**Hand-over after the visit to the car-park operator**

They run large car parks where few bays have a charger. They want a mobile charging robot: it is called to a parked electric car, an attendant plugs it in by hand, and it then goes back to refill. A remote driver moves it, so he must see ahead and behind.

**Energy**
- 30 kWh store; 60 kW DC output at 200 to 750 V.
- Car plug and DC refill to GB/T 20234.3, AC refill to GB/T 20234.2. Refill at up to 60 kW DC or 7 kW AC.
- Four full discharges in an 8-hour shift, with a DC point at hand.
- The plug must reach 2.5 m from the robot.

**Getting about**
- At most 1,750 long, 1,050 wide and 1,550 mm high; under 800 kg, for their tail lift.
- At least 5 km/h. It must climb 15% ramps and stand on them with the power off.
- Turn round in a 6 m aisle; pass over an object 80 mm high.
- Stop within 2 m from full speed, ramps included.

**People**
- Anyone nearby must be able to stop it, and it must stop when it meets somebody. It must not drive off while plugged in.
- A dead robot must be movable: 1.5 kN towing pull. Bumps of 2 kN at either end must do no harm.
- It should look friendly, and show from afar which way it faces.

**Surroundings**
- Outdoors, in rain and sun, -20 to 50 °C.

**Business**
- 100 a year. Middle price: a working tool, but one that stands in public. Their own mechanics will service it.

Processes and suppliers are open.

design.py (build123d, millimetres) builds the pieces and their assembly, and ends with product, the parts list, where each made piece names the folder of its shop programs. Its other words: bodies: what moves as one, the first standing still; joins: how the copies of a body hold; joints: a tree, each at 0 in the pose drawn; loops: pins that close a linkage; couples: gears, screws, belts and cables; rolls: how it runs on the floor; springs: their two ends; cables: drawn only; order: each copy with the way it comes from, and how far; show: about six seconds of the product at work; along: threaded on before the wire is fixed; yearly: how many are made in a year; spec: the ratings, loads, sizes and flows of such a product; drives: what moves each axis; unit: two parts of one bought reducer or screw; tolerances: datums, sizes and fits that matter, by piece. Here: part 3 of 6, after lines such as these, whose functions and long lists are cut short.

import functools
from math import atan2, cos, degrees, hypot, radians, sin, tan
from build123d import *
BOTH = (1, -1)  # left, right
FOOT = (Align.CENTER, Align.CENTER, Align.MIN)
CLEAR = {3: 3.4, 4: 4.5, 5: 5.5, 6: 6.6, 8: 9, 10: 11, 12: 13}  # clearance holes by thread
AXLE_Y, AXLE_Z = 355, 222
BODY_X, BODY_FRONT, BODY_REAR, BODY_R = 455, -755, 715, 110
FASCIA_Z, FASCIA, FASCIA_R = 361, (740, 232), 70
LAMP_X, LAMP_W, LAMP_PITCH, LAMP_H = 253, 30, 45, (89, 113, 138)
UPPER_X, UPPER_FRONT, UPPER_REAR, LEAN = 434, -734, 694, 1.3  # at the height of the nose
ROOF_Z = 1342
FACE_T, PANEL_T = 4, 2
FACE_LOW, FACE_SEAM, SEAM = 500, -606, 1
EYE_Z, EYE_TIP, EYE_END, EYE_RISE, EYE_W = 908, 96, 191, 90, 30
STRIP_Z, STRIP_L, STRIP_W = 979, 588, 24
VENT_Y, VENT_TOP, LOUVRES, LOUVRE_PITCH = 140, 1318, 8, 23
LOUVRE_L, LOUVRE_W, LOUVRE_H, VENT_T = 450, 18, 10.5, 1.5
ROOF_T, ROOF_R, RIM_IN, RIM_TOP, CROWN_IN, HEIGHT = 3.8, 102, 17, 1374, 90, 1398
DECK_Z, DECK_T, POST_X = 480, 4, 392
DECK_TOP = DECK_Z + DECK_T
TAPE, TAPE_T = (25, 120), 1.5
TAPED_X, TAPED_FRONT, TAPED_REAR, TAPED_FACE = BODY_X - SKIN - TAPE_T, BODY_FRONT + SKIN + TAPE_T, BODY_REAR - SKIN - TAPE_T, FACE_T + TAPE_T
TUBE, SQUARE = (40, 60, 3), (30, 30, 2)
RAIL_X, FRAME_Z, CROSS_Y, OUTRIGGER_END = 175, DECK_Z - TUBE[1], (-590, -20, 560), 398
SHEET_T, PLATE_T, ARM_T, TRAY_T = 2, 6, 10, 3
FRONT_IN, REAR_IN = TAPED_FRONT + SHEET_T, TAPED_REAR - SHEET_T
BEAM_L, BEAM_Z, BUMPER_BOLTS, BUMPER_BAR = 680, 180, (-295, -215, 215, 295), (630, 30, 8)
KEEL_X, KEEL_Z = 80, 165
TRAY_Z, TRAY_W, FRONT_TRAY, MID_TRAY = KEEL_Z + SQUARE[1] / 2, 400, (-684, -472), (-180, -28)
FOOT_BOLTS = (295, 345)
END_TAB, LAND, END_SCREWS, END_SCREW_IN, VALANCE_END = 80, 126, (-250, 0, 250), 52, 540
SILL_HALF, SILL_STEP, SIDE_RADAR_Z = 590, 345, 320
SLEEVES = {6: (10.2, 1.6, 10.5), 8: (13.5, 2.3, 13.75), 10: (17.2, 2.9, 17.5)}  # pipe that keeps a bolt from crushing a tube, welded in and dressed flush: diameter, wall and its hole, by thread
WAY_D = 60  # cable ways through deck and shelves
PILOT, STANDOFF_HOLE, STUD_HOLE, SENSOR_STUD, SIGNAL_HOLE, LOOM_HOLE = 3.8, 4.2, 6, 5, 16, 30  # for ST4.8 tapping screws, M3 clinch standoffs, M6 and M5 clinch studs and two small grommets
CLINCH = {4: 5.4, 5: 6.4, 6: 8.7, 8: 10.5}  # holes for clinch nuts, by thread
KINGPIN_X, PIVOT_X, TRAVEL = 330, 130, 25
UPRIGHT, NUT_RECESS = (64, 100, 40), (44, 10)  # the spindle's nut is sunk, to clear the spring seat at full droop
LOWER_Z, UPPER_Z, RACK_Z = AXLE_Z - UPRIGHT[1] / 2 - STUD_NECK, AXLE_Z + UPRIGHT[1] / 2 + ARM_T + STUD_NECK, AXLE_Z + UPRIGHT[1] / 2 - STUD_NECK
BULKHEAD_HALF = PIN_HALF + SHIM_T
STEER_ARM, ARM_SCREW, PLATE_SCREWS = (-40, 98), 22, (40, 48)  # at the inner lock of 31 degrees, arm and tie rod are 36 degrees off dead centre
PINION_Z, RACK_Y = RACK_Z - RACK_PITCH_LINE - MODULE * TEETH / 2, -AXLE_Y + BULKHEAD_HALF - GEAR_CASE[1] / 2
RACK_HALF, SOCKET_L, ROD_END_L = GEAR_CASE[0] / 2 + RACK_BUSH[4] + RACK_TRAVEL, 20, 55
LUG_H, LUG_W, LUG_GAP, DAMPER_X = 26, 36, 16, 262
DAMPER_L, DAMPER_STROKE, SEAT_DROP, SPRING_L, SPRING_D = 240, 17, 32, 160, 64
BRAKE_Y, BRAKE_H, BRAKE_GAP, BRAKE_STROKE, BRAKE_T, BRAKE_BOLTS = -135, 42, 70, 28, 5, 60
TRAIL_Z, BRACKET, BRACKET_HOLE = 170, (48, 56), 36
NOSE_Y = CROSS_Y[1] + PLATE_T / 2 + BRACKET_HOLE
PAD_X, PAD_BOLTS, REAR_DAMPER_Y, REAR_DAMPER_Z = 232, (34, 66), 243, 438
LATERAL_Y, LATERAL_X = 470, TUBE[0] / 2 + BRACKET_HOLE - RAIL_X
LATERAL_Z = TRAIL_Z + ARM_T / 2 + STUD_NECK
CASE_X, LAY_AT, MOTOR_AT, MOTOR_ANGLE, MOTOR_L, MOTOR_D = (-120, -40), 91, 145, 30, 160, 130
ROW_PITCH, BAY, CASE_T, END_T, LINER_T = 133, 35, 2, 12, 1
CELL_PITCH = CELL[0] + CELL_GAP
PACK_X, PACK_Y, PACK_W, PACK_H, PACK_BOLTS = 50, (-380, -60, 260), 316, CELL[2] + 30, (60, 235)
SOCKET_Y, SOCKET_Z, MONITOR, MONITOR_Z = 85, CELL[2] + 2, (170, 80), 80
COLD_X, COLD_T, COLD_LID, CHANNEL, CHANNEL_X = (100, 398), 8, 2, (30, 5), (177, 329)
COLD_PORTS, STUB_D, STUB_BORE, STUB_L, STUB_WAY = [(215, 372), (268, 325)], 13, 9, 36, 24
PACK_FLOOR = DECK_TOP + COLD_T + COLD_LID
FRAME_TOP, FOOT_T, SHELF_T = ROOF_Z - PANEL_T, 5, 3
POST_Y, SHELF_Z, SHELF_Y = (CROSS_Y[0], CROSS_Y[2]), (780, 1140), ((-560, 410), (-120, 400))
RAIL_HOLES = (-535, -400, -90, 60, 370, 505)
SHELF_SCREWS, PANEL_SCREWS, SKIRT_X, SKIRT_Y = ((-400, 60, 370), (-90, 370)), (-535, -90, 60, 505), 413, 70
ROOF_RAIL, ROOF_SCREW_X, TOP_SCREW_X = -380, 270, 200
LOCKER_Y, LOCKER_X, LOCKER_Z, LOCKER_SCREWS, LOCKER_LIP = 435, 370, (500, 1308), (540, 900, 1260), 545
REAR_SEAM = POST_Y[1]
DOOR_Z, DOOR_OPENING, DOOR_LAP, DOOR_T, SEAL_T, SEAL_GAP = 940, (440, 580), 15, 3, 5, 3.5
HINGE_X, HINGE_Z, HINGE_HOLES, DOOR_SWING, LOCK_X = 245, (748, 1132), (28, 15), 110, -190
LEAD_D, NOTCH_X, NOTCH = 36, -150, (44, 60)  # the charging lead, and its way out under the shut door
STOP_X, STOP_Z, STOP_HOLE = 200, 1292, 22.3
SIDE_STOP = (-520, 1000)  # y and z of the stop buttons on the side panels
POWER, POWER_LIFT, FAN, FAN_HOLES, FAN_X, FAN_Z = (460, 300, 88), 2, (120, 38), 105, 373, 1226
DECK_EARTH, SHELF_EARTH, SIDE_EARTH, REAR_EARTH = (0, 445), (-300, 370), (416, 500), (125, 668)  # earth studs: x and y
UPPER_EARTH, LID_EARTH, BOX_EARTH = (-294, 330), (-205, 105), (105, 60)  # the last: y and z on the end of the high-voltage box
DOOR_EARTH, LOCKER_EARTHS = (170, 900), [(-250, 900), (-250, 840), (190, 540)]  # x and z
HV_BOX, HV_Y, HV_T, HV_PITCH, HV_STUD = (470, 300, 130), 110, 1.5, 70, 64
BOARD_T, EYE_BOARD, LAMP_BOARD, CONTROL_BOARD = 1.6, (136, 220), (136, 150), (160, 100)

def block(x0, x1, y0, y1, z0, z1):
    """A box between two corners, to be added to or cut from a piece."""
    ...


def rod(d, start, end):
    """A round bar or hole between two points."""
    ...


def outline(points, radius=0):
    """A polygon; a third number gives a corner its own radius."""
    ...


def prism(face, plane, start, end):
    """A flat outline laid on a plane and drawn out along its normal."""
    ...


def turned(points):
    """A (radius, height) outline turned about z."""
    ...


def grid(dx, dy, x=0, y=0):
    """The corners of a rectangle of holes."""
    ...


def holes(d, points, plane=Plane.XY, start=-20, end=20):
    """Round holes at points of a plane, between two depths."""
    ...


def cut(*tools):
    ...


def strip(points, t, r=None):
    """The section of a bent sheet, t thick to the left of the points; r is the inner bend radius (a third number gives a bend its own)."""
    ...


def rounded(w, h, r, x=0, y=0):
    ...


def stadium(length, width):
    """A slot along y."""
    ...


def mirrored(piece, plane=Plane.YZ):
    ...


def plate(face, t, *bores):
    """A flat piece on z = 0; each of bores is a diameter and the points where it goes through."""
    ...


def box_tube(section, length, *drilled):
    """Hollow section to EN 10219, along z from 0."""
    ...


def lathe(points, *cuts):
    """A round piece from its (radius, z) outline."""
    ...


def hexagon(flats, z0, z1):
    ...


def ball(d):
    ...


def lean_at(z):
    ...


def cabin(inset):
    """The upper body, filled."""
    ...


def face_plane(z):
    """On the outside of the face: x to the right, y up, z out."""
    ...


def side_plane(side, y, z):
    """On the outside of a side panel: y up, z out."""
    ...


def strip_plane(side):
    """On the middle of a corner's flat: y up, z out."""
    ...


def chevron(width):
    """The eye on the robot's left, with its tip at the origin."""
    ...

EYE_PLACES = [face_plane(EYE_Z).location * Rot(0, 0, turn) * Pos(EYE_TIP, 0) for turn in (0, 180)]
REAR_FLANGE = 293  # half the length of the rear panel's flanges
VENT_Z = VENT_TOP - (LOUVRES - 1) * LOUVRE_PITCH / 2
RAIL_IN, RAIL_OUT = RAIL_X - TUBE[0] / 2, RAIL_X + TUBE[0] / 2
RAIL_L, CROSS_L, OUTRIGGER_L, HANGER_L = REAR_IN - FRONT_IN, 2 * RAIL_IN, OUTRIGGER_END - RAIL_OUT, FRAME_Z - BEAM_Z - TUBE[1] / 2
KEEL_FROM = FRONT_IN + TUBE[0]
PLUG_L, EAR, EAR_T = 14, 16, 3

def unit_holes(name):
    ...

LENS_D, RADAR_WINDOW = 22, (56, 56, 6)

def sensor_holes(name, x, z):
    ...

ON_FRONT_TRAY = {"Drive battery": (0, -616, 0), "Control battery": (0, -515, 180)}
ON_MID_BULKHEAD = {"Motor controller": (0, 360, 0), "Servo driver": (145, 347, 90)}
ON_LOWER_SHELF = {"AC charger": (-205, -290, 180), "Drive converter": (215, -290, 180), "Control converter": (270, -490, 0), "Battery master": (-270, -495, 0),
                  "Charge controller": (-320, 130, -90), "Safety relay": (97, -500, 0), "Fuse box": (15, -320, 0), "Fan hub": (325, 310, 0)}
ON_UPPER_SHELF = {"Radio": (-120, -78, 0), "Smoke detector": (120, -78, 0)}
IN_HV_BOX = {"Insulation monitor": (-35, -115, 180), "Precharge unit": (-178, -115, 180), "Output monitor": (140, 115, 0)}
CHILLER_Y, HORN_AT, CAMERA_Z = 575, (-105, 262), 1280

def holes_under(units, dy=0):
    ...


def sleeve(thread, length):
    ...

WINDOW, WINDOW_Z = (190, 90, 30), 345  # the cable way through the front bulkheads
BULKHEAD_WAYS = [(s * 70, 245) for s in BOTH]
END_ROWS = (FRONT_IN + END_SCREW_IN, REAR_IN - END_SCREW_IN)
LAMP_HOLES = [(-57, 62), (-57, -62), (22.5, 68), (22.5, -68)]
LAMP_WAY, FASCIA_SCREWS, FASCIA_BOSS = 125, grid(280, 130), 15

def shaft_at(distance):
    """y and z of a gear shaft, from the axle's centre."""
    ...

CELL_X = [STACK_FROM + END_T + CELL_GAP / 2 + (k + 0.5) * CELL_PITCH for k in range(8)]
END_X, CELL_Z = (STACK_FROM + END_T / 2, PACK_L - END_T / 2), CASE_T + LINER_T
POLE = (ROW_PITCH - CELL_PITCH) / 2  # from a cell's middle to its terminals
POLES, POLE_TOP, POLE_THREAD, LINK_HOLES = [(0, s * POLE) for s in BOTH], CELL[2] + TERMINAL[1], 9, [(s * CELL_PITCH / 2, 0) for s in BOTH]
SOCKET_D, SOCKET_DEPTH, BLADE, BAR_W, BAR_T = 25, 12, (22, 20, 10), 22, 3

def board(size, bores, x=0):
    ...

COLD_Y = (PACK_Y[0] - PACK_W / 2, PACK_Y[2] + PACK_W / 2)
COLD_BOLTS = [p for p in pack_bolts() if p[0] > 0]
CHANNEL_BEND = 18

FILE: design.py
CHANNEL_LINE = [COLD_PORTS[0], (CHANNEL_X[0], COLD_PORTS[0][1]), (CHANNEL_X[0], COLD_Y[0] + 45), (CHANNEL_X[1], COLD_Y[0] + 45), (CHANNEL_X[1], COLD_PORTS[0][1]), (COLD_PORTS[1][0], COLD_PORTS[0][1]), COLD_PORTS[1]]


def cold_outline():
    return rounded(COLD_X[1] - COLD_X[0], COLD_Y[1] - COLD_Y[0], 5, sum(COLD_X) / 2, sum(COLD_Y) / 2)


def channel_outline():
    """The coolant's way from port to port."""
    with BuildLine() as way:
        FilletPolyline(*CHANNEL_LINE, radius=CHANNEL_BEND)
    return Face(way.wire().offset_2d(CHANNEL[0] / 2))


def make_left_cold_plate():
    groove = channel_outline()
    with BuildPart() as cold:
        extrude(cold_outline(), COLD_T)
        cut(prism(groove, Plane.XY, COLD_T - CHANNEL[1], COLD_T), holes(CLEAR[8], COLD_BOLTS), holes(STUB_D + 0.2, COLD_PORTS))
    return cold.part


def make_right_cold_plate():
    return mirrored(make_left_cold_plate())


def make_cold_plate_lid():
    return plate(cold_outline(), COLD_LID, (CLEAR[8], COLD_BOLTS))


STUB_OUTSIDE = [(STUB_D / 2 - 0.8, -STUB_L), (STUB_D / 2 + 0.5, 4 - STUB_L), (STUB_D / 2 + 0.5, 5 - STUB_L), (STUB_D / 2, 6 - STUB_L), (STUB_D / 2, -3), (8, -3), (8, 0), (STUB_D / 2, 0), (STUB_D / 2, COLD_T - CHANNEL[1])]


def make_coolant_stub():
    """A beaded tail for 12 mm hose; its collar lies under the plate, on z = 0."""
    return lathe([(STUB_BORE / 2, -STUB_L), *STUB_OUTSIDE, (STUB_BORE / 2, COLD_T - CHANNEL[1])])


# ---------------------------------------------------------------- upper frame

POST_L, LONG_L, SHORT_L = FRAME_TOP - DECK_TOP - FOOT_T, POST_Y[1] - POST_Y[0] - SQUARE[0], 2 * POST_X - SQUARE[0]
LONG_FROM = POST_Y[0] + SQUARE[0] / 2


def make_post():
    return box_tube(SQUARE, POST_L, holes(PILOT, [(0, z - DECK_TOP - FOOT_T) for z in LOCKER_SCREWS], Plane.XZ, -20, 0))


def make_long_rail():
    return box_tube(SQUARE, LONG_L, holes(PILOT, [(0, y - LONG_FROM) for y in RAIL_HOLES], Plane.XZ, -20, 0))


def make_cross_rail():
    return box_tube(SQUARE, SHORT_L, holes(PILOT, [(0, SHORT_L / 2 + s * TOP_SCREW_X) for s in BOTH], Plane.XZ, -20, 0), holes(SLEEVES[6][2], [(0, SHORT_L / 2 + s * ROOF_SCREW_X) for s in BOTH], Plane.XZ))


def make_rail_sleeve():
    return sleeve(6, SQUARE[1])


def make_post_foot():
    return plate(outline([(FOOT_BOLTS[0] - 20, -22), (POST_X + 21, -22), (POST_X + 21, 22), (FOOT_BOLTS[0] - 20, 22)], 5), FOOT_T, (CLEAR[10], [(x, 0) for x in FOOT_BOLTS]), (10, [(POST_X, 0)]))


def shelf(level, pressed, ways):
    (front, back), half = SHELF_Y[level], POST_X + 13
    with BuildPart() as deck:
        add(prism(strip([(front, -24), (front, SHELF_T), (back, SHELF_T), (back, -24)][::-1], SHELF_T), Plane.YZ, 22 - POST_X, POST_X - 22))
        add(prism(rounded(2 * half, back - front - 18, 5, y=(front + back) / 2), Plane.XY, 0, SHELF_T))
        cut(holes(CLEAR[5], [(s * POST_X, y) for s in BOTH for y in SHELF_SCREWS[level]]), holes(WAY_D, ways))
        for d, points in pressed:
            cut(holes(d, points))
    return deck.part


CONTACTOR_X = [(k - 2.5) * HV_PITCH for k in range(6)]  # store +, inlet +, store -, inlet -, lead +, lead -
CONTACTOR_EAR, FUSE_REACH = 38, 80
BLADED = {"Fuse": [(0, 1), (4, -1)], "Branch fuse": [(1, -1), (3, -1)], "Current sensor": [(2, 1), (5, -1)]}  # the contactor that each lies on, and its rear (1) or front stud
FAR_LUGS = [stud for studs in BLADED.values() for stud in studs]
INSULATORS = [(CONTACTOR_X[k], s * (14 + FUSE_REACH)) for k, s in FAR_LUGS]
HV_SCREWS = [(x, s * CONTACTOR_EAR) for x in CONTACTOR_X for s in BOTH] + [(x, y + s * 22) for x, y in INSULATORS for s in BOTH]
CONTROL_AT, CONTROL_HOLES = (-60, -495), grid(CONTROL_BOARD[0] - 12, CONTROL_BOARD[1] - 12)
CONTROL_PLUGS = {"supply": (-50, -40), "lamps": (-15, -40), "eyes": (15, -40), "fans": (50, -40), "store": (-50, 40), "roof": (0, 40), "chassis": (50, 40)}
SUPPRESSOR_AT, SUPPRESSOR_EAR = (330, 110), 90
LOWER_WAYS, UPPER_WAYS = [(s * 35, PACK_Y[2] + SOCKET_Y) for s in BOTH], [(-294, VENT_Y + y) for y in (-86, 0, 86)]
INTAKE_WAY = (305, VENT_Y)
RACK_SCREWS = [(x, VENT_Y + s * (POWER[1] / 2 + 18)) for x in (-200, 200) for s in BOTH]
FAN_FEET = [(s * (FAN_X - 22), VENT_Y + y) for s in BOTH for y in (-135, 135)]
LOWER_NUTS = holes_under(ON_LOWER_SHELF) + holes_under(IN_HV_BOX, HV_Y) + [(x, y + HV_Y) for x, y in HV_SCREWS] + [(SUPPRESSOR_AT[0], SUPPRESSOR_AT[1] + s * SUPPRESSOR_EAR) for s in BOTH]
UPPER_NUTS = holes_under(ON_UPPER_SHELF) + RACK_SCREWS + FAN_FEET


def make_lower_shelf():
    return shelf(0, [(CLINCH[5], LOWER_NUTS), (STUD_HOLE, [SHELF_EARTH]), (STANDOFF_HOLE, [(CONTROL_AT[0] + x, CONTROL_AT[1] + y) for x, y in CONTROL_HOLES])], LOWER_WAYS)


def make_upper_shelf():
    return shelf(1, [(CLINCH[5], UPPER_NUTS), (STUD_HOLE, [UPPER_EARTH]), (LOOM_HOLE, [INTAKE_WAY])], UPPER_WAYS)


def roof_strip(points, *bores):
    """Bonded under the roof; z = 0 on the top of the frame, y = 0 on the middle of a cross rail."""
    with BuildPart() as bracket:
        add(prism(strip(points, SHEET_T), Plane.YZ, -ROOF_SCREW_X - 20, ROOF_SCREW_X + 20))
        if bores:
            cut(*bores)
    return bracket.part


HEADROOM, ROOF_TAPES = HEIGHT - ROOF_T - TAPE_T - FRAME_TOP, (ROOF_RAIL - 48, POST_Y[1] - 46)


def make_roof_bracket():
    return roof_strip([(14, PANEL_T + SHEET_T), (-16, PANEL_T + SHEET_T), (-16, HEADROOM), (-66, HEADROOM)], holes(CLINCH[6], [(s * ROOF_SCREW_X, 0) for s in BOTH], end=10))


def make_roof_hook():
    web, under = -SQUARE[0] / 2 - 3, -SQUARE[1] - 0.2
    return roof_strip([(web + 22, under), (web, under), (web, HEADROOM), (web - 50, HEADROOM)])


# ---------------------------------------------------------------- high-voltage box

HV_PORT_Z, HV_STUD_L, HV_SIGNAL = 75.5, 18, (-52, 50)
HV_LID_SCREWS = grid(HV_BOX[0] + 22, HV_BOX[1] - 80)


def make_hv_box():
    (length, width, height), side = HV_BOX, HV_BOX[1] / 2 - 2 * HV_T - 1
    with BuildPart() as box:
        add(prism(strip([(-width / 2, height), (-width / 2, 0), (width / 2, 0), (width / 2, height)], HV_T), Plane.YZ, 4 - length / 2, length / 2 - 4))
        add(prism(strip([(-length / 2 - 22, height - HV_T), (-length / 2, height - HV_T), (-length / 2, 0), (length / 2, 0), (length / 2, height - HV_T), (length / 2 + 22, height - HV_T)], HV_T), Plane.XZ, -side, side))
        cut(holes(CLEAR[5], HV_SCREWS + holes_under(IN_HV_BOX)), holes(PILOT, HV_LID_SCREWS, Plane.XY.offset(height)))
        cut(holes(LOOM_HOLE, [(x, HV_PORT_Z) for x in CONTACTOR_X], Plane.XZ, -width, width), holes(SIGNAL_HOLE, [HV_SIGNAL], Plane.YZ, -length, 0), holes(STUD_HOLE, [BOX_EARTH], Plane.YZ, -length, 0))
    return box.part


def make_hv_lid():
    half = HV_BOX[1] / 2 + 2 * HV_T + 0.5
    with BuildPart() as lid:
        add(prism(strip([(half, -14), (half, HV_T), (-half, HV_T), (-half, -14)], HV_T), Plane.YZ, -HV_BOX[0] / 2 - 22, HV_BOX[0] / 2 + 22))
        cut(holes(CLEAR[5], HV_LID_SCREWS), holes(STUD_HOLE, [LID_EARTH]))
    return lid.part


def make_contactor():
    with BuildPart() as relay:
        extrude(rounded(30, 2 * CONTACTOR_EAR + 14, 8), EAR_T)
        Cylinder(27, HV_STUD, align=FOOT)
        with Locations((0, 14, HV_STUD), (0, -14, HV_STUD)):
            Cylinder(4, HV_STUD_L, align=FOOT)
        cut(holes(CLEAR[5], [(0, s * CONTACTOR_EAR) for s in BOTH]))
    return relay.part


def make_insulator():
    with BuildPart() as pillar:
        extrude(rounded(26, 58, 8), EAR_T)
        Cylinder(13, HV_STUD, align=FOOT)
        Cylinder(4, HV_STUD + HV_STUD_L, align=FOOT)
        cut(holes(CLEAR[5], [(0, s * 22) for s in BOTH]))
    return pillar.part


def bladed(body):
    """Two blades along y, with M8 holes a fuse's length apart."""
    with BuildPart() as part:
        extrude(rounded(22, FUSE_REACH + 22, 4), BAR_T)
        add(body)
        cut(holes(CLEAR[8], [(0, s * FUSE_REACH / 2) for s in BOTH]))
    return part.part


def make_fuse():
    return bladed(rod(30, (0, -11, 8), (0, 24, 8)))


def make_branch_fuse():
    return bladed(rod(20, (0, -11, 6), (0, 24, 6)))


def make_current_sensor():
    return bladed(block(-18, 18, -11, 22, -6, 16))


def make_busbar():
    return plate(rounded(HV_PITCH + 22, 22, 4), BAR_T, (CLEAR[8], [(s * HV_PITCH / 2, 0) for s in BOTH]))


LUG_L, LUG_RISE = 42, 8.5


def make_cable_lug():  # DIN 46235; its barrel points to +y
    with BuildPart() as lug:
        extrude(rounded(22, 29, 6, y=3.5), BAR_T)
        add(rod(2 * LUG_RISE - 0.5, (0, 14, LUG_RISE), (0, LUG_L, LUG_RISE)))
        cut(holes(8.4, [(0, 0)]))
    return lug.part


EARTH_LUG = (21, 4, 1.2)  # reach, barrel height and thickness


def make_earth_lug():  # DIN 46234 6-16; its barrel points to +y
    reach, rise, t = EARTH_LUG
    with BuildPart() as lug:
        extrude(rounded(11, 18, 5, y=3.5), t)
        add(rod(2 * rise - 0.4, (0, 10, rise), (0, reach, rise)))
        cut(holes(6.5, [(0, 0)]))
    return lug.part


def make_suppressor():
    with BuildPart() as can:
        extrude(rounded(40, 2 * SUPPRESSOR_EAR + 20, 6), EAR_T)
        add([rod(70, (0, -70, 37), (0, 70, 37)), rod(10, (0, -84, 50), (0, 0, 50))])
        cut(holes(CLEAR[5], [(0, s * SUPPRESSOR_EAR) for s in BOTH], end=EAR_T))
    return can.part


def make_control_board():
    return board(CONTROL_BOARD, CONTROL_HOLES)


# ---------------------------------------------------------------- power modules and cooling

POWER_LEVELS = [POWER_LIFT + SHELF_T + k * (POWER[2] + POWER_LIFT) for k in (0, 1)]
POWER_PLUGS = [-100, -72, 0, 72, 100, -17]  # in +, in -, CAN, out +, out -, earth
POWER_SCREW_X = 170


def make_power_module():
    length, width, height = POWER
    with BuildPart() as module:
        Box(length, width, height, align=FOOT)
        add([rod(14 if abs(y) < 20 else 22, (0, y, height / 2), (length / 2 + PLUG_L, y, height / 2)) for y in POWER_PLUGS])
        cut([rod(76, (-length / 2, y, height / 2), (6 - length / 2, y, height / 2)) for y in (-90, 0, 90)])  # its own fans
        cut([block(length / 2 - 5, length / 2, -135, 135, z, z + 6) for z in (6, 18, 64, 76)])
        cut([rod(5, (x, s * width / 2, height / 2), (x, s * (width / 2 - 10), height / 2)) for x in (-POWER_SCREW_X, POWER_SCREW_X) for s in BOTH])
    return module.part

DUCT_H, DUCT_HALF, DUCT_LIP, LID_SCREW_X = 182, FAN_X - SHEET_T - 0.5, 24, 300
DUCT_LEAN, LID_SCREWS = DUCT_H * tan(radians(LEAN)), [(s * LID_SCREW_X, DUCT_H - 12) for s in BOTH]


def make_duct_wall():
    """Carries the power modules; the origin lies at its foot, on the face toward them."""
    with BuildPart() as wall:
        add(prism(strip([(0, DUCT_H), (0, 0), (30, 0)], SHEET_T), Plane.YZ, -DUCT_HALF, DUCT_HALF))
        cut([prism(outline([(s * DUCT_HALF, 10), (s * DUCT_HALF, DUCT_H), (s * (DUCT_HALF - DUCT_LEAN), DUCT_H)]), Plane.XZ, -5, 5) for s in BOTH])
        cut(holes(CLEAR[5], [(s * 200, 18) for s in BOTH]), holes(PILOT, LID_SCREWS, Plane.XZ))
        cut(holes(CLEAR[5], [(s * POWER_SCREW_X, z - SHELF_T + POWER[2] / 2) for s in BOTH for z in POWER_LEVELS], Plane.XZ))
    return wall.part


def make_duct_lid():
    """The origin lies on the shelf, under its middle."""
    half, length, top, low = POWER[1] / 2 + 2 * SHEET_T, DUCT_HALF - DUCT_LEAN - 1, DUCT_H + 2 * SHEET_T, DUCT_H - DUCT_LIP
    with BuildPart() as lid:
        add(prism(strip([(half, low), (half, top), (-half, top), (-half, low)], SHEET_T), Plane.YZ, -length, length))
        cut(holes(CLEAR[5], LID_SCREWS, Plane.XZ, -half, half))
    return lid.part


FAN_PITCH, FAN_H, COLLAR, COLLAR_H = 124, FAN_Z - SHELF_Z[1] - SHELF_T, (12, 48), 166
COLLAR_L = LOUVRE_L + 20
FILTER = (COLLAR_L - 2 * COLLAR[0] + 2, COLLAR_H - 2 * COLLAR[0] + 2, 15)
FAN_FACE, FAN_SPOTS = Plane((0, 0, 0), (0, 1, 0), (cos(radians(LEAN)), 0, sin(radians(LEAN)))), [(s * FAN_PITCH / 2, FAN_H) for s in BOTH]
FAN_BOLTS = [p for y, z in FAN_SPOTS for p in grid(FAN_HOLES, FAN_HOLES, y, z)]


def make_fan_plate():
    """It leans with the side panel; the origin lies at its foot, on its outer face."""
    with BuildPart() as panel:
        add(prism(strip([(-32, 0), (0, 0), (-DUCT_LEAN / 2, DUCT_H / 2)], SHEET_T), Plane.XZ, 3 - POWER[1] / 2, POWER[1] / 2 - 3))
        add(prism(rounded(COLLAR_L + 10, DUCT_H - 8, 5, y=DUCT_H / 2 + 4), FAN_FACE, -SHEET_T, 0))
        cut(holes(CLEAR[5], [(-22, s * 135) for s in BOTH]), holes(FAN[0] - 6, FAN_SPOTS, FAN_FACE), holes(CLINCH[4], FAN_BOLTS, FAN_FACE))
    return panel.part


def make_duct_collar():
    """Closes the gap between fan plate and louvres; it takes in seven of them, and the top one airs the cabinet."""
    with BuildPart() as collar:
        extrude(rounded(COLLAR_L, COLLAR_H, 14), COLLAR[1])
        extrude(rounded(COLLAR_L - 2 * COLLAR[0], COLLAR_H - 2 * COLLAR[0], 2), COLLAR[1], mode=Mode.SUBTRACT)
    return collar.part


def make_fan_frame():
    """It blows toward -z, past its struts."""
    side, depth = FAN
    with BuildPart() as frame:
        extrude(rounded(side, side, 6), depth)
        Hole(side / 2 - 2.2)
        for turn in (45, 135):
            Box(side - 2, 5, 4, rotation=(0, 0, turn), align=FOOT)
        add(turned([(0, 0), (27, 0), (27, 4), (2, 4), (2, 24), (4, 24), (4, 27), (0, 27)]))
        cut(holes(CLEAR[4], grid(FAN_HOLES, FAN_HOLES), end=depth))
    return frame.part


def make_fan_rotor():
    with BuildPart() as rotor:
        add(turned([(2.03, 4.2), (27, 4.2), (27, 35), (0, 35), (0, 27.1), (4.1, 27.1), (4.1, 23.9), (2.03, 23.9)]))
        with PolarLocations(0, 5):
            add(Pos(0, 0, 20) * Rot(35, 0, 0) * block(18, 53, -19, 19, -0.8, 0.8))
    return rotor.part


def make_air_filter():
    """It plugs the intake's collar, and comes out with the left louvre plate."""
    return plate(rounded(*FILTER[:2], 3), FILTER[2])


# ---------------------------------------------------------------- lamps and face carrier

EYE_HOLES, EYE_STANDOFF, LAMP_STANDOFF = [(-8, 75), (-8, -75), (104, 20), (104, -20)], 10, 6
CARRIER_X, EYE_PLUGS, LAMP_PLUG = 285, [(100, 40), (100, -40)], (-61, 0)


def make_eye_board():
    return board(EYE_BOARD, EYE_HOLES, x=(EYE_END - EYE_TIP) / 2)


def make_lamp_board():
    return board(LAMP_BOARD, LAMP_HOLES)


def make_light_bar():
    with BuildPart() as bar:
        extrude(rounded(20, STRIP_L - 20, 2), -8)
        add(rod(6, (0, 10 - STRIP_L / 2, -4), (0, 2 - STRIP_L / 2, -4)))
    return bar.part


def make_face_carrier():
    behind = lambda z: UPPER_FRONT + lean_at(z) + TAPED_FACE / cos(radians(LEAN))
    low, window = DECK_TOP + SHEET_T, chevron(EYE_W + 10)
    section = strip([(POST_Y[0] + 12, ROOF_Z), (behind(ROOF_Z), ROOF_Z), (behind(low), low), (END_ROWS[0] + 12, low)], PANEL_T)
    with BuildPart() as carrier:
        add(prism(section, Plane.YZ, -CARRIER_X, CARRIER_X))
        cut(holes(CLINCH[6], [(x, END_ROWS[0]) for x in END_SCREWS], Plane.XY.offset(low)), holes(CLEAR[5], [(s * TOP_SCREW_X, POST_Y[0]) for s in BOTH], Plane.XY.offset(ROOF_Z)))
        for place in EYE_PLACES:
            cut(prism(window, Plane(place), -10, 0), holes(STANDOFF_HOLE, EYE_HOLES, Plane(place)))
        cut(holes(LENS_D, [(0, 0)], face_plane(CAMERA_Z), -10, 0), holes(SENSOR_STUD, unit_holes("Camera"), face_plane(CAMERA_Z), -10, 0))
    return carrier.part


# ---------------------------------------------------------------- rear: locker, panel and door

POST_BACK = POST_Y[1] + SQUARE[0] / 2
# What sits on the locker's back wall: x, z, hole, screw pattern
FITTINGS = {"DC inlet": (-35, 960, 84, (88, 88)), "AC inlet": (-160, 1080, 62, (66, 66)), "Service disconnect": (120, 1070, 60, (90, 60))}
HOLSTER_AT, HOLSTER_SCREWS, HOOK_AT, HOOK_SCREWS, GLAND_AT = (175, 680), (96, 50), (-35, 1097), (80, 20), (250, 1000)
HOOK_T, GLAND, GLAND_THREAD = 4, 50, 9
CONTROLS = {"Key switch": (-175, 870), "Jump socket": (-175, 810), "Release body": (-35, 600)}
WALL_RIB, WALL_RIB_X = (20, 40, 2), (-104, 34)
LOCKER_WAY, FITTING_DEPTH = (-345, 1080), {"DC inlet": 60, "AC inlet": 50, "Service disconnect": 14}
WALL_SCREWS = [p for x, z, _, pattern in FITTINGS.values() for p in grid(*pattern, x, z)] + grid(*HOLSTER_SCREWS, *HOLSTER_AT) + grid(*HOOK_SCREWS, HOOK_AT[0], HOOK_AT[1] - 30)


def make_locker():
    """A pan with floor and roof, whose corner seams are caulked; rain that enters the door runs off aft, behind the kerb."""
    edge, wall, (low, high) = POST_X + 14, Plane.XZ.offset(-LOCKER_Y), LOCKER_Z
    with BuildPart() as locker:
        add(prism(strip([(-edge, POST_BACK), (-LOCKER_X, POST_BACK), (-LOCKER_X, LOCKER_Y), (LOCKER_X, LOCKER_Y), (LOCKER_X, POST_BACK), (edge, POST_BACK)], SHEET_T), Plane.XY, low + 5, high - 5))
        add(prism(strip([(LOCKER_LIP, high), (LOCKER_Y, high), (LOCKER_Y, low), (LOCKER_LIP, low)], SHEET_T), Plane.YZ, 5 - LOCKER_X, LOCKER_X - 5))
        cut(holes(CLEAR[5], [(s * POST_X, z) for s in BOTH for z in LOCKER_SCREWS], Plane.XZ.offset(-POST_BACK)))
        for d, points in ((PILOT, WALL_SCREWS), (GLAND + 0.4, [GLAND_AT]), (LOOM_HOLE, [LOCKER_WAY]), (STUD_HOLE, LOCKER_EARTHS), (STOP_HOLE, [*CONTROLS.values()]), (SIGNAL_HOLE, [HOLSTER_AT]),
                          *((d, [(x, z)]) for x, z, d, _ in FITTINGS.values())):
            cut(holes(d, points, wall))
    return locker.part


def make_wall_rib():
    """Bonded to the locker's wall, one on each side of the DC inlet and the hook."""
    return box_tube(WALL_RIB, LOCKER_Z[1] - LOCKER_Z[0] - 10)


KERB, KERB_Y = (16, 22), 528


def make_kerb():
    return plate(rounded(2 * OUTRIGGER_END, KERB[0], 0), KERB[1])


def inlet(name, pins):
    """Its flange lies on z = 0, its contacts face +z, its terminals -z."""
    _, _, hole, pattern = FITTINGS[name]
    with BuildPart() as socket:
        extrude(rounded(pattern[0] + 16, pattern[1] + 16, 7), 4)
        add(rod(hole - 2, (0, 0, -FITTING_DEPTH[name]), (0, 0, 30)))
        cut(turned([(hole / 2 - 10, 4), (hole / 2 - 5, 4), (hole / 2 - 5, 30), (hole / 2 - 10, 30)]), holes(CLEAR[5], grid(*pattern)))
        cut([rod(d, (x, y, 8), (x, y, 30)) for x, y, d in pins])
    return socket.part


def make_dc_inlet():  # GB/T 20234.3
    return inlet("DC inlet", [(-17, 0, 20), (17, 0, 20), (0, -21, 11), (-14, -21, 6), (14, -21, 6), (-12, 17, 5), (12, 17, 5), (0, 14, 5), (0, 24, 5)])


def make_ac_inlet():  # GB/T 20234.2
    return inlet("AC inlet", [(0, 0, 9), (-14, 0, 9), (14, 0, 9), (-7, -13, 8), (7, -13, 8), (-7, 12, 5), (7, 12, 5)])


def make_inlet_cap(name):
    """Pushed over the inlet's barrel."""
    r = FITTINGS[name][2] / 2 - 1.3
    return lathe([(r, 16), (r + 3, 16), (r + 3, 33), (0, 33), (0, 30), (r, 30)])


def make_panel_unit(*front):
    """A key switch or socket in a 22 mm hole; the panel's face is z = 0."""
    with BuildPart() as unit:
        add(turned([(0, -36), (10.9, -36), (10.9, -13), (11, -13), (11, 0), (14.7, 0), (14.7, 10), (0, 10)]))
        cut(*front)
    return unit.part


def make_key_switch():
    return make_panel_unit(block(-1, 1, -4.5, 4.5, -8, 10))


def make_jump_socket():
    return make_panel_unit(holes(6, [(s * 5, 0) for s in BOTH], start=-8))


RELEASE_PULL = 20


def make_release_body():
    """The locker's wall is z = 0."""
    return lathe([(0, -10), (11, -10), (11, 0), (14.7, 0), (14.7, 34), (4.03, 34), (4.03, 31), (7, 31), (7, 31 - RELEASE_PULL - 4), (0, 31 - RELEASE_PULL - 4)])


def make_release_handle():
    """Pulled, it frees the parking brake; a ratchet in its body holds it there."""
    with BuildPart() as handle:
        add(turned([(0, 31 - RELEASE_PULL - 4), (6.95, 31 - RELEASE_PULL - 4), (6.95, 31 - RELEASE_PULL), (4, 31 - RELEASE_PULL), (4, 62), (0, 62)]))
        add(rod(16, (-35, 0, 64), (35, 0, 64)))
    return handle.part


def make_service_disconnect():
    _, _, hole, pattern = FITTINGS["Service disconnect"]
    with BuildPart() as switch:
        extrude(rounded(pattern[0] + 16, pattern[1] + 16, 7), 4)
        extrude(rounded(74, 56, 8), 52)
        add([rod(hole - 2, (0, 0, -FITTING_DEPTH["Service disconnect"]), (0, 0, 0)), block(-32, 32, -7, 7, 50, 76)])
        cut(block(-24, 24, -7, 7, 52, 68), holes(CLEAR[5], grid(*pattern)))
    return switch.part


CUP_OUT = 85  # leaves 37 behind the plug's latch button


def make_holster():
    """A dummy GB/T socket that opens upward (+y), on a wall plate; it drains downward, and a switch in its floor feels the plug."""
    with BuildPart() as holster:
        extrude(rounded(HOLSTER_SCREWS[0] + 16, HOLSTER_SCREWS[1] + 20, 7), 4)
        add([block(-20, 20, -35, 25, 0, CUP_OUT), rod(SIGNAL_HOLE - 1, (0, 0, -6), (0, 0, 0)), rod(76, (0, -35, CUP_OUT), (0, 25, CUP_OUT))])
        cut(rod(64.4, (0, -25, CUP_OUT), (0, 25, CUP_OUT)), rod(65.6, (0, -6, CUP_OUT), (0, 2, CUP_OUT)), rod(10, (0, -35, CUP_OUT + 22), (0, -25, CUP_OUT + 22)), holes(CLEAR[5], grid(*HOLSTER_SCREWS)))
    return holster.part


PLUG_TAIL = (0, 255, 62)


def make_charging_plug():  # GB/T 20234.3; its nose points to -y
    with BuildPart() as gun:
        add([rod(64, (0, 0, 0), (0, 56, 0)), rod(65.2, (0, 20, 0), (0, 26, 0)), rod(78, (0, 56, 0), (0, 130, 0)), Pos(0, 130, 0) * ball(77), rod(50, (0, 130, 0), PLUG_TAIL)])
        add(block(-9, 9, 60, 140, -48, -30))  # latch button
    return gun.part


def make_cable_hook():
    with BuildPart() as hook:
        add(prism(strip([(-52, 0), (0, 0), (0, 195), (50, 195)], HOOK_T), Plane.YZ, -55, 55))
        cut(holes(CLEAR[5], grid(*HOOK_SCREWS, y=-30)))
    return hook.part


def make_cable_gland():  # M50 x 1.5; a saddle with two screws grips the lead behind the seal
    with BuildPart() as gland:
        add([hexagon(57, 0, 8.6), hexagon(57, 14, 32), rod(GLAND, (0, 0, -GLAND_THREAD), (0, 0, 36)), prism(rounded(72, 46, 14), Plane.XY, 36, 46)])
        add([rod(9, (s * 28, 0, 41), (s * 28, 26, 41)) for s in BOTH])
        Hole(LEAD_D / 2)
    return gland.part


def hinge_holes(side):
    return [(HINGE_X + side * HINGE_HOLES[0], z + s * HINGE_HOLES[1]) for z in HINGE_Z for s in BOTH]


def make_rear_panel():
    """It wraps both corners, to the seams on the rear posts."""
    outer, inner = cabin(0), cabin(PANEL_T)
    low, wall = DECK_TOP + SHEET_T, Plane.XZ.offset(-UPPER_REAR)
    with BuildPart() as panel:
        add(outer)
        cut(inner)
        add(block(-BODY_X, BODY_X, REAR_SEAM + SEAM, BODY_REAR, low, ROOF_Z), mode=Mode.INTERSECT)
        cut([block(-REAR_FLANGE - 3, REAR_FLANGE + 3, REAR_SEAM, BODY_REAR, z - 7, z + 7) for z in (low, ROOF_Z)])  # bend reliefs
        add(prism(strip([(END_ROWS[1] - 12, low), (UPPER_REAR, low), (UPPER_REAR, ROOF_Z), (POST_Y[1] - 12, ROOF_Z)], PANEL_T), Plane.YZ, -REAR_FLANGE, REAR_FLANGE))
        cut(holes(CLINCH[6], [(x, END_ROWS[1]) for x in END_SCREWS], Plane.XY.offset(low)), holes(CLEAR[6], [(s * ROOF_SCREW_X, POST_Y[1]) for s in BOTH], Plane.XY.offset(ROOF_Z)))
        cut(prism(rounded(*DOOR_OPENING, 20, y=DOOR_Z), wall, -5, 5), holes(STOP_HOLE, [(s * STOP_X, STOP_Z) for s in BOTH], wall), holes(CLINCH[6], hinge_holes(1), wall))
        cut(holes(STUD_HOLE, [REAR_EARTH], Plane.XY.offset(low)), holes(LENS_D, [(0, CAMERA_Z)], wall), holes(SENSOR_STUD, sensor_holes("Camera", 0, CAMERA_Z), wall))
    return panel.part


DOOR_POST, DOOR_POST_L, DOOR_RIB = (40, 20, 2), 740, (20, 20, 2)
DOOR_RIB_L, DOOR_RIB_X = HINGE_Z[1] - HINGE_Z[0] - DOOR_RIB[0], -172


def make_door_post():
    """Bonded inside the rear panel, beside the opening; its holes clear the hinges' nuts."""
    return box_tube(DOOR_POST, DOOR_POST_L, holes(13, [(0, z - DOOR_Z + DOOR_POST_L / 2) for _, z in hinge_holes(1)], Plane.XZ, -20, 0))


def make_door_stiffener():
    return box_tube(DOOR_RIB, DOOR_RIB_L)


REED, REED_X = (29, 19, 7), -120


def make_reed_case():
    return plate(rounded(*REED[:2], 2), REED[2])


def door_outline():
    return rounded(DOOR_OPENING[0] + 2 * DOOR_LAP, DOOR_OPENING[1] + 2 * DOOR_LAP, 20 + DOOR_LAP)


DOOR_FOOT, FLAP, FLAP_T = -DOOR_OPENING[1] / 2 - DOOR_LAP, (NOTCH[0] + 24, NOTCH[1] + 12), 2


def make_door():
    """x runs to the robot's right."""
    with BuildPart() as door:
        extrude(door_outline(), DOOR_T)
        cut(prism(Pos(-NOTCH_X, DOOR_FOOT) * stadium(2 * NOTCH[1], NOTCH[0]), Plane.XY, 0, DOOR_T), holes(19.3, [(-LOCK_X, 0)]))
        cut(holes(CLEAR[5], [(-x, z - DOOR_Z) for x, z in hinge_holes(-1.5)]), holes(STUD_HOLE, [(-DOOR_EARTH[0], DOOR_EARTH[1] - DOOR_Z)]))
    return door.part


def make_lead_flap():
    """Closes the door's notch, and parts round the lead."""
    with BuildPart() as flap:
        extrude(rounded(*FLAP, 3, y=FLAP[1] / 2), FLAP_T)
        cut(block(-0.25, 0.25, 0, NOTCH[1] - 8, 0, FLAP_T), holes(3, [(0, NOTCH[1] - 8)]))
    return flap.part


def make_sill_trim():
    """On the edge of the opening, where the lead lies; along x."""
    with BuildPart() as trim:
        add(prism(rounded(PANEL_T + 2.8, 12, 1.2, y=-4), Plane.YZ, -NOTCH[0] / 2 - 8, NOTCH[0] / 2 + 8))
        cut(block(-NOTCH[0], NOTCH[0], -PANEL_T / 2, PANEL_T / 2, -12, 0))
    return trim.part


def make_door_seal():
    """Its two ends meet the flap."""
    band = lambda inset: rounded(DOOR_OPENING[0] + 2 * (DOOR_LAP - inset), DOOR_OPENING[1] + 2 * (DOOR_LAP - inset), 20 + DOOR_LAP - inset)
    with BuildPart() as seal:
        extrude(band(0) - band(DOOR_LAP - 2), SEAL_T)
        cut(block(-NOTCH_X - FLAP[0] / 2, FLAP[0] / 2 - NOTCH_X, DOOR_FOOT - 1, DOOR_FOOT + DOOR_LAP, 0, SEAL_T))
    return seal.part


HINGE_OUT = SEAL_GAP + DOOR_T + 6  # the hinge's axis from the panel


def make_fixed_leaf():
    """The axis is z; the panel lies toward -y, the door toward -x. The door's leaf stops on the wedge."""
    stop = radians(180 - DOOR_SWING)
    with BuildPart() as leaf:
        add([block(6.2, 40, -HINGE_OUT, 0, -25, 25), rod(6, (0, 0, -25), (0, 0, 25)), prism(outline([(7 * cos(stop), 7 * sin(stop)), (7, 4.5), (7, -1), (18, -1), (18 * cos(stop), 18 * sin(stop))]), Plane.XY, -12, 12)])
        for s in BOTH:
            add([rod(12, (0, 0, s * 12.1), (0, 0, s * 25)), block(0, 8, -6, 0, s * 12.1, s * 25)])
        cut(holes(CLEAR[6], [(HINGE_HOLES[0], s * HINGE_HOLES[1]) for s in BOTH], Plane.XZ))
    return leaf.part


def make_moving_leaf():
    x = -1.5 * HINGE_HOLES[0]
    with BuildPart() as leaf:
        add([rod(12, (0, 0, -12), (0, 0, 12)), block(-22, 0, -6, 0, -12, 12), block(x - 10, -20, -6, 0, -25, 25)])
        add([rod(5, (x, -6, s * HINGE_HOLES[1]), (x, -17, s * HINGE_HOLES[1])) for s in BOTH])
        Hole(3.03)
    return leaf.part


LOCK_DEPTH, CAM_REACH, CAM_W, CAM_RAMP = 16, 40, 19, 3


def make_lock_barrel():
    return lathe([(6.03, 1), (7.5, 1), (7.5, 3), (11.5, 3), (11.5, 0), (9.5, 0), (9.5, 1 - LOCK_DEPTH), (6.03, 1 - LOCK_DEPTH)])


def make_lock_plug():
    with BuildPart() as plug:
        add(turned([(0, 3), (7.4, 3), (7.4, 1.05), (6, 1.05), (6, 0.9 - LOCK_DEPTH), (8, 0.9 - LOCK_DEPTH), (8, -LOCK_DEPTH), (0, -LOCK_DEPTH)]))
        add(block(-4, 4, -4, 4, -LOCK_DEPTH, -LOCK_DEPTH - 1.8))
        add([rod(14.8, (0, 0, 3), (0, 0, 4)), prism(rounded(14, 52, 6), Plane.XY, 4, 22)])  # wing knob
        cut(block(-0.8, 0.8, -4, 4, 6, 22), rod(6, (0, 0, -LOCK_DEPTH - 2), (0, 0, -7)))
    return plug.part


def make_lock_cam():
    """Its nose is ramped, to draw the door onto the seal."""
    foot = -DOOR_T - SEAL_GAP - PANEL_T - CAM_RAMP
    with BuildPart() as cam:
        add(prism(strip([(-9, -LOCK_DEPTH - 2), (16, -LOCK_DEPTH - 2), (22, foot - 2), (CAM_REACH, foot - 2)], 2), Plane.XZ, -CAM_W / 2, CAM_W / 2))
        extrude(Plane.XY.offset(foot) * rounded(17, CAM_W, 0, x=CAM_REACH - 8.5), CAM_RAMP, taper=62)
        cut(block(-4.05, 4.05, -4.05, 4.05, -30, 0))
    return cam.part


def make_stop_body():
    return lathe([(0, -47), (10.9, -47), (10.9, -13), (11, -13), (11, 0), (14.7, 0), (14.7, 11), (6.03, 11), (6.03, 4), (8, 4), (8, -4), (0, -4)])


def make_stop_head():
    return lathe([(0, 1), (7.9, 1), (7.9, 4), (6, 4), (6, 20), (20, 20), (20, 32), (14, 39), (0, 39)])


# ---------------------------------------------------------------- where the copies stand

UP, DOWN, AFT, FORE, LEFT, RIGHT = (0, 0, 1), (0, 0, -1), (0, 1, 0), (0, -1, 0), (1, 0, 0), (-1, 0, 0)


def at(x, y, z, way=UP, x_way=None):
    """A place: the piece's z along way, its x along x_way."""
    return Plane((x, y, z), x_way or (AFT if abs(way[0]) > 0.9 else LEFT), way).location


def on(places, points, z=0, flip=False):
    """Places at points of other places, z along their axis; flip turns the copy over."""
    return [place * Pos(x, y, z) * Rot(180 * flip, 0, 0) for place in places for x, y in points]


def lifted(places, z, flip=False):
    return on(places, [(0, 0)], z, flip)


def toward(start, end, x_way=UP):
    way = (Vector(end) - Vector(start)).normalized()
    return Plane(start, Vector(x_way) - way * way.dot(Vector(x_way)), way).location


HERE = [Location()]
HUBS = [at(s * KINGPIN_X, y, AXLE_Z, (s, 0, 0), FORE) for y in (-AXLE_Y, AXLE_Y) for s in BOTH]  # front left, front right, rear left, rear right
UPRIGHTS = [at(s * KINGPIN_X, -AXLE_Y, AXLE_Z, (s, 0, 0), (0, s, 0)) for s in BOTH]
ARM_TOP = AXLE_Z + UPRIGHT[1] / 2 + ARM_T
BALLS = [at(s * KINGPIN_X, -AXLE_Y, z, way, (-s, 0, 0)) for z, way in ((LOWER_Z, UP), (UPPER_Z, DOWN)) for s in BOTH] + [at(0, NOSE_Y, TRAIL_Z, UP, AFT)]
PIVOTS = [at(s * PIVOT_X, -AXLE_Y, z, AFT) for z in (LOWER_Z, UPPER_Z) for s in BOTH]
TIE_INNER = [(s * (RACK_HALF + SOCKET_L), RACK_Y, RACK_Z) for s in BOTH]
TIE_OUTER = [(s * (KINGPIN_X + STEER_ARM[0]), STEER_ARM[1] - AXLE_Y, RACK_Z) for s in BOTH]
TIES = [toward(a, b) for a, b in zip(TIE_INNER, TIE_OUTER)]
ROD_ENDS = [at(*b, UP, tuple(Vector(a) - Vector(b))) for a, b in zip(TIE_INNER, TIE_OUTER)] + [at(LATERAL_X, LATERAL_Y, LATERAL_Z), at(PAD_X, LATERAL_Y, LATERAL_Z, DOWN, RIGHT)]
DAMPER_FEET = [(s * DAMPER_X, y, z + ARM_T / 2 + LUG_H) for y, z in ((-AXLE_Y, LOWER_Z), (REAR_DAMPER_Y, TRAIL_Z)) for s in BOTH]
DAMPER_HEADS = [(s * x, y, z) for x, y, z in ((RAIL_X, -AXLE_Y, FRAME_Z - LUG_H), (RAIL_OUT + LUG_H, REAR_DAMPER_Y, REAR_DAMPER_Z)) for s in BOTH]
DAMPERS = [toward(a, b, LEFT) for a, b in zip(DAMPER_FEET, DAMPER_HEADS)]
DAMPER_TOPS = [Location(head, place.orientation) for head, place in zip(DAMPER_HEADS, DAMPERS)]
SPRING_FEET = lifted(DAMPER_TOPS, -SEAT_DROP - SPRING_L)
DAMPER_EYES = [at(*p, FORE) for p in DAMPER_FEET + DAMPER_HEADS]
LUG_TURNS = [0, 0, 0, 0, 180, 180, -90, 90]
GEAR_PLACE = at(0, BULKHEAD_HALF - AXLE_Y, PINION_Z, FORE)
PINION_PLACE = at(0, RACK_Y, PINION_Z, AFT, UP)
STEERING_MOTOR = at(0, BULKHEAD_HALF + PLATE_T - AXLE_Y, PINION_Z, AFT, RIGHT)
BRAKE_PLACES = [at(s * BRAKE_GAP / 2, BRAKE_Y, TRAY_Z + TRAY_T + BRAKE_H, (s, 0, 0), (0, s, 0)) for s in BOTH]  # master cylinder, actuator
SEATS = [at(s * PAD_X, AXLE_Y, TRAIL_Z - s * ARM_T / 2, (0, 0, s), (s, 0, 0)) for s in BOTH]
SHAFTS = [at(0, AXLE_Y + y, AXLE_Z + z, LEFT) for y, z in (shaft_at(0), shaft_at(LAY_AT), shaft_at(MOTOR_AT))]
MODULES = [at(s * PACK_X, y, PACK_FLOOR, UP, (s, 0, 0)) for s in BOTH for y in PACK_Y]
CELL_LINKS = [m * Pos(0, 0, CELL_Z + POLE_TOP) * place for m in MODULES for place in (
    *(Pos(CELL_X[k] + CELL_PITCH / 2, s * (ROW_PITCH / 2 + POLE * (-1) ** k)) for s in BOTH for k in range(7)), Pos(CELL_X[-1], 0) * Rot(0, 0, 90))]
TERMINAL_WALLS = [m * at(0, 0, 0, LEFT) for m in MODULES]
MONITORS = on(TERMINAL_WALLS, [(0, MONITOR_Z)])
PACK_Z = PACK_FLOOR + SOCKET_Z
SOCKETS = [at(s * PACK_X, y + end * SOCKET_Y, PACK_Z, (-s, 0, 0), UP) for s in BOTH for y in PACK_Y for end in (-1, 1)]
PLUGS = [at(s * PACK_X, y + end * SOCKET_Y, PACK_Z, (-s, 0, 0), UP if (y, end) == (PACK_Y[2], 1) else (0, end, 0)) for s in BOTH for y in PACK_Y for end in (-1, 1)]
CHILLER = at(0, CHILLER_Y, FRAME_Z - ARM_T, DOWN, RIGHT)
SHELVES = [Pos(0, 0, z + SHELF_T) for z in SHELF_Z]
HV_FLOOR = SHELVES[0] * Pos(0, HV_Y, HV_T)
LUGS = [HV_FLOOR * Pos(x, s * (14 + FUSE_REACH * ((k, s) in FAR_LUGS)), HV_STUD + BAR_T * ((k, s) in FAR_LUGS)) * Rot(0, 0, 90 - 90 * s)  # the front row, then the rear one
        for s in (-1, 1) for k, x in enumerate(CONTACTOR_X)]
FAN_PLATES = [SHELVES[1] * at(s * FAN_X, VENT_Y, 0, UP, (s, 0, 0)) for s in BOTH]
FAN_FACES = [place * FAN_FACE.location for place in FAN_PLATES]
FANS = [place for y in (-FAN_PITCH / 2, FAN_PITCH / 2)  # air goes in on the left and out on the right
        for place in on(FAN_FACES[:1], [(y, FAN_H)], -SHEET_T - FAN[1]) + on(FAN_FACES[1:], [(-y, FAN_H)], -SHEET_T, True)]
VENTS = [side_plane(1, VENT_Y, VENT_Z).location, side_plane(-1, VENT_Y, VENT_Z).location * Pos(0, 0, -PANEL_T - VENT_T)]  # the left one lies outside, as the filter's hatch
FASCIA_PLACE = at(0, TAPED_FRONT, FASCIA_Z, FORE)
PANE_PLACE = FASCIA_PLACE * Pos(0, 0, FASCIA_BOSS)
LAMPS = [FASCIA_PLACE * Rot(0, 0, turn) * Pos(LAMP_X, 0, -SHEET_T) for turn in (0, 180)]
STRIPS = lifted([strip_plane(s).location for s in BOTH], -FACE_T)
ENDS = [at(0, TAPED_FRONT, 0), at(0, TAPED_REAR, 0, UP, RIGHT)]
HINGES = [Pos(HINGE_X, UPPER_REAR + HINGE_OUT, z) for z in HINGE_Z]
DOOR_PLACE = at(0, UPPER_REAR + SEAL_GAP, DOOR_Z, AFT, RIGHT)
SENSORS = {"Radar": [end * at(0, SHEET_T, FASCIA_Z, AFT) for end in ENDS] + [at(s * (TAPED_X - SHEET_T), 0, SIDE_RADAR_Z, (-s, 0, 0), (0, s, 0)) for s in BOTH], "Horn": [at(HORN_AT[0], FRONT_IN, HORN_AT[1], AFT)],
           "Camera": [face_plane(CAMERA_Z).location * Pos(0, 0, -TAPED_FACE - PANEL_T) * Rot(0, 180, 0), at(0, UPPER_REAR - PANEL_T, CAMERA_Z, FORE, RIGHT)]}
SENSOR_EARS = [p for name, places in SENSORS.items() for p in on(places, unit_holes(name))]
LOCK_PLACE = at(LOCK_X, UPPER_REAR + SEAL_GAP + DOOR_T, DOOR_Z, AFT, RIGHT)
STOPS = [at(s * STOP_X, UPPER_REAR, STOP_Z, AFT) for s in BOTH] + [side_plane(s, *SIDE_STOP).location for s in BOTH]
ROOF_SCREWS = [Pos(s * ROOF_SCREW_X, POST_Y[1], FRAME_TOP) for s in BOTH]
EARTHS = [  # the copy that holds a stud, the stud's place, and the sheet's thickness
    *(("Locker-1", at(x, LOCKER_Y + SHEET_T, z, FORE, side), SHEET_T) for (x, z), side in zip(LOCKER_EARTHS, (LEFT, RIGHT))),
    ("Lower shelf-1", at(*SHELF_EARTH, SHELF_Z[0], UP, FORE), SHELF_T), ("Deck-1", at(*DECK_EARTH, DECK_Z), DECK_T),
    *((f"{side} side panel-1", at(s * SIDE_EARTH[0], SIDE_EARTH[1], DECK_TOP, UP, (0, s, 0)), PANEL_T) for side, s in (("Left", 1), ("Right", -1))),
    ("Rear panel-1", at(*REAR_EARTH, DECK_TOP + SHEET_T, UP, RIGHT), PANEL_T), ("Door-1", at(DOOR_EARTH[0], UPPER_REAR + SEAL_GAP + DOOR_T, DOOR_EARTH[1], FORE, RIGHT), DOOR_T),
    ("Locker-1", at(LOCKER_EARTHS[2][0], LOCKER_Y, LOCKER_EARTHS[2][1], AFT, UP), SHEET_T), ("Upper shelf-1", SHELVES[1] * at(*UPPER_EARTH, 0, DOWN), SHELF_T),
    ("HV box-1", HV_FLOOR * at(HV_T - HV_BOX[0] / 2, BOX_EARTH[0], BOX_EARTH[1] - HV_T, RIGHT, UP), HV_T), ("HV lid-1", HV_FLOOR * Pos(*LID_EARTH, HV_BOX[2] - HV_T), HV_T)]
EARTH_LUGS = [place * Pos(0, 0, t) for _, place, t in EARTHS]
DOOR_TOP, RIB_Y = DOOR_Z + DOOR_OPENING[1] / 2, UPPER_REAR + SEAL_GAP - DOOR_RIB[1] / 2


def on_wall(x, z):
    return at(x, LOCKER_Y + SHEET_T, z, AFT, RIGHT)


UNIT_AT = {name: floor * Pos(x, y) * Rot(0, 0, turn) for floor, units in (
    (Pos(0, 0, TRAY_Z + TRAY_T), ON_FRONT_TRAY), (at(0, CROSS_Y[1] - PLATE_T / 2, 0, FORE), ON_MID_BULKHEAD),
    (SHELVES[0], ON_LOWER_SHELF), (SHELVES[1], ON_UPPER_SHELF), (HV_FLOOR, IN_HV_BOX)) for name, (x, y, turn) in units.items()}

def unit_screws(*groups):
    return [p for units in groups for name in units for p in on([UNIT_AT[name]], unit_holes(name), EAR_T)]


AT = {
    # chassis
    "Rail": [at(s * RAIL_X, FRONT_IN, FRAME_Z + TUBE[1] / 2, AFT) for s in BOTH],
    "Cross member": [at(-RAIL_IN, y, FRAME_Z + TUBE[1] / 2, LEFT) for y in CROSS_Y],
    "Outrigger": [at(s * RAIL_OUT, y, FRAME_Z + TUBE[1] / 2, (s, 0, 0)) for y in CROSS_Y for s in BOTH],
    "Hanger": [Pos(s * RAIL_X, y, FRAME_Z - HANGER_L) for y in (FRONT_IN + TUBE[1] / 2, REAR_IN - TUBE[1] / 2) for s in BOTH] + [Pos(-RAIL_X, LATERAL_Y, FRAME_Z - HANGER_L)],
    "Bumper beam": [at(-BEAM_L / 2, y, BEAM_Z, LEFT) for y in (FRONT_IN + TUBE[0] / 2, REAR_IN - TUBE[0] / 2)],
    "Outrigger sleeve": [Pos(s * x, y, FRAME_Z) for y in POST_Y for s in BOTH for x in FOOT_BOLTS],
    "Beam sleeve": [end * at(x, SHEET_T, BEAM_Z, AFT) for end in ENDS for x in BUMPER_BOLTS],
    "Keel": [at(s * KEEL_X, KEEL_FROM, KEEL_Z, AFT, RIGHT) for s in BOTH],
    "Front bulkhead": [at(0, y - AXLE_Y, 0, FORE) for y in (-BULKHEAD_HALF, BULKHEAD_HALF + PLATE_T)],
    "Edge trim": [at(0, y - AXLE_Y, WINDOW_Z, FORE) for y in (-BULKHEAD_HALF, BULKHEAD_HALF + PLATE_T)],
    "Mid bulkhead": [at(0, CROSS_Y[1] + PLATE_T / 2, 0, FORE)],
    "Bulkhead grommet": [at(x, CROSS_Y[1] + PLATE_T / 2, z, FORE) for x, z in BULKHEAD_WAYS],
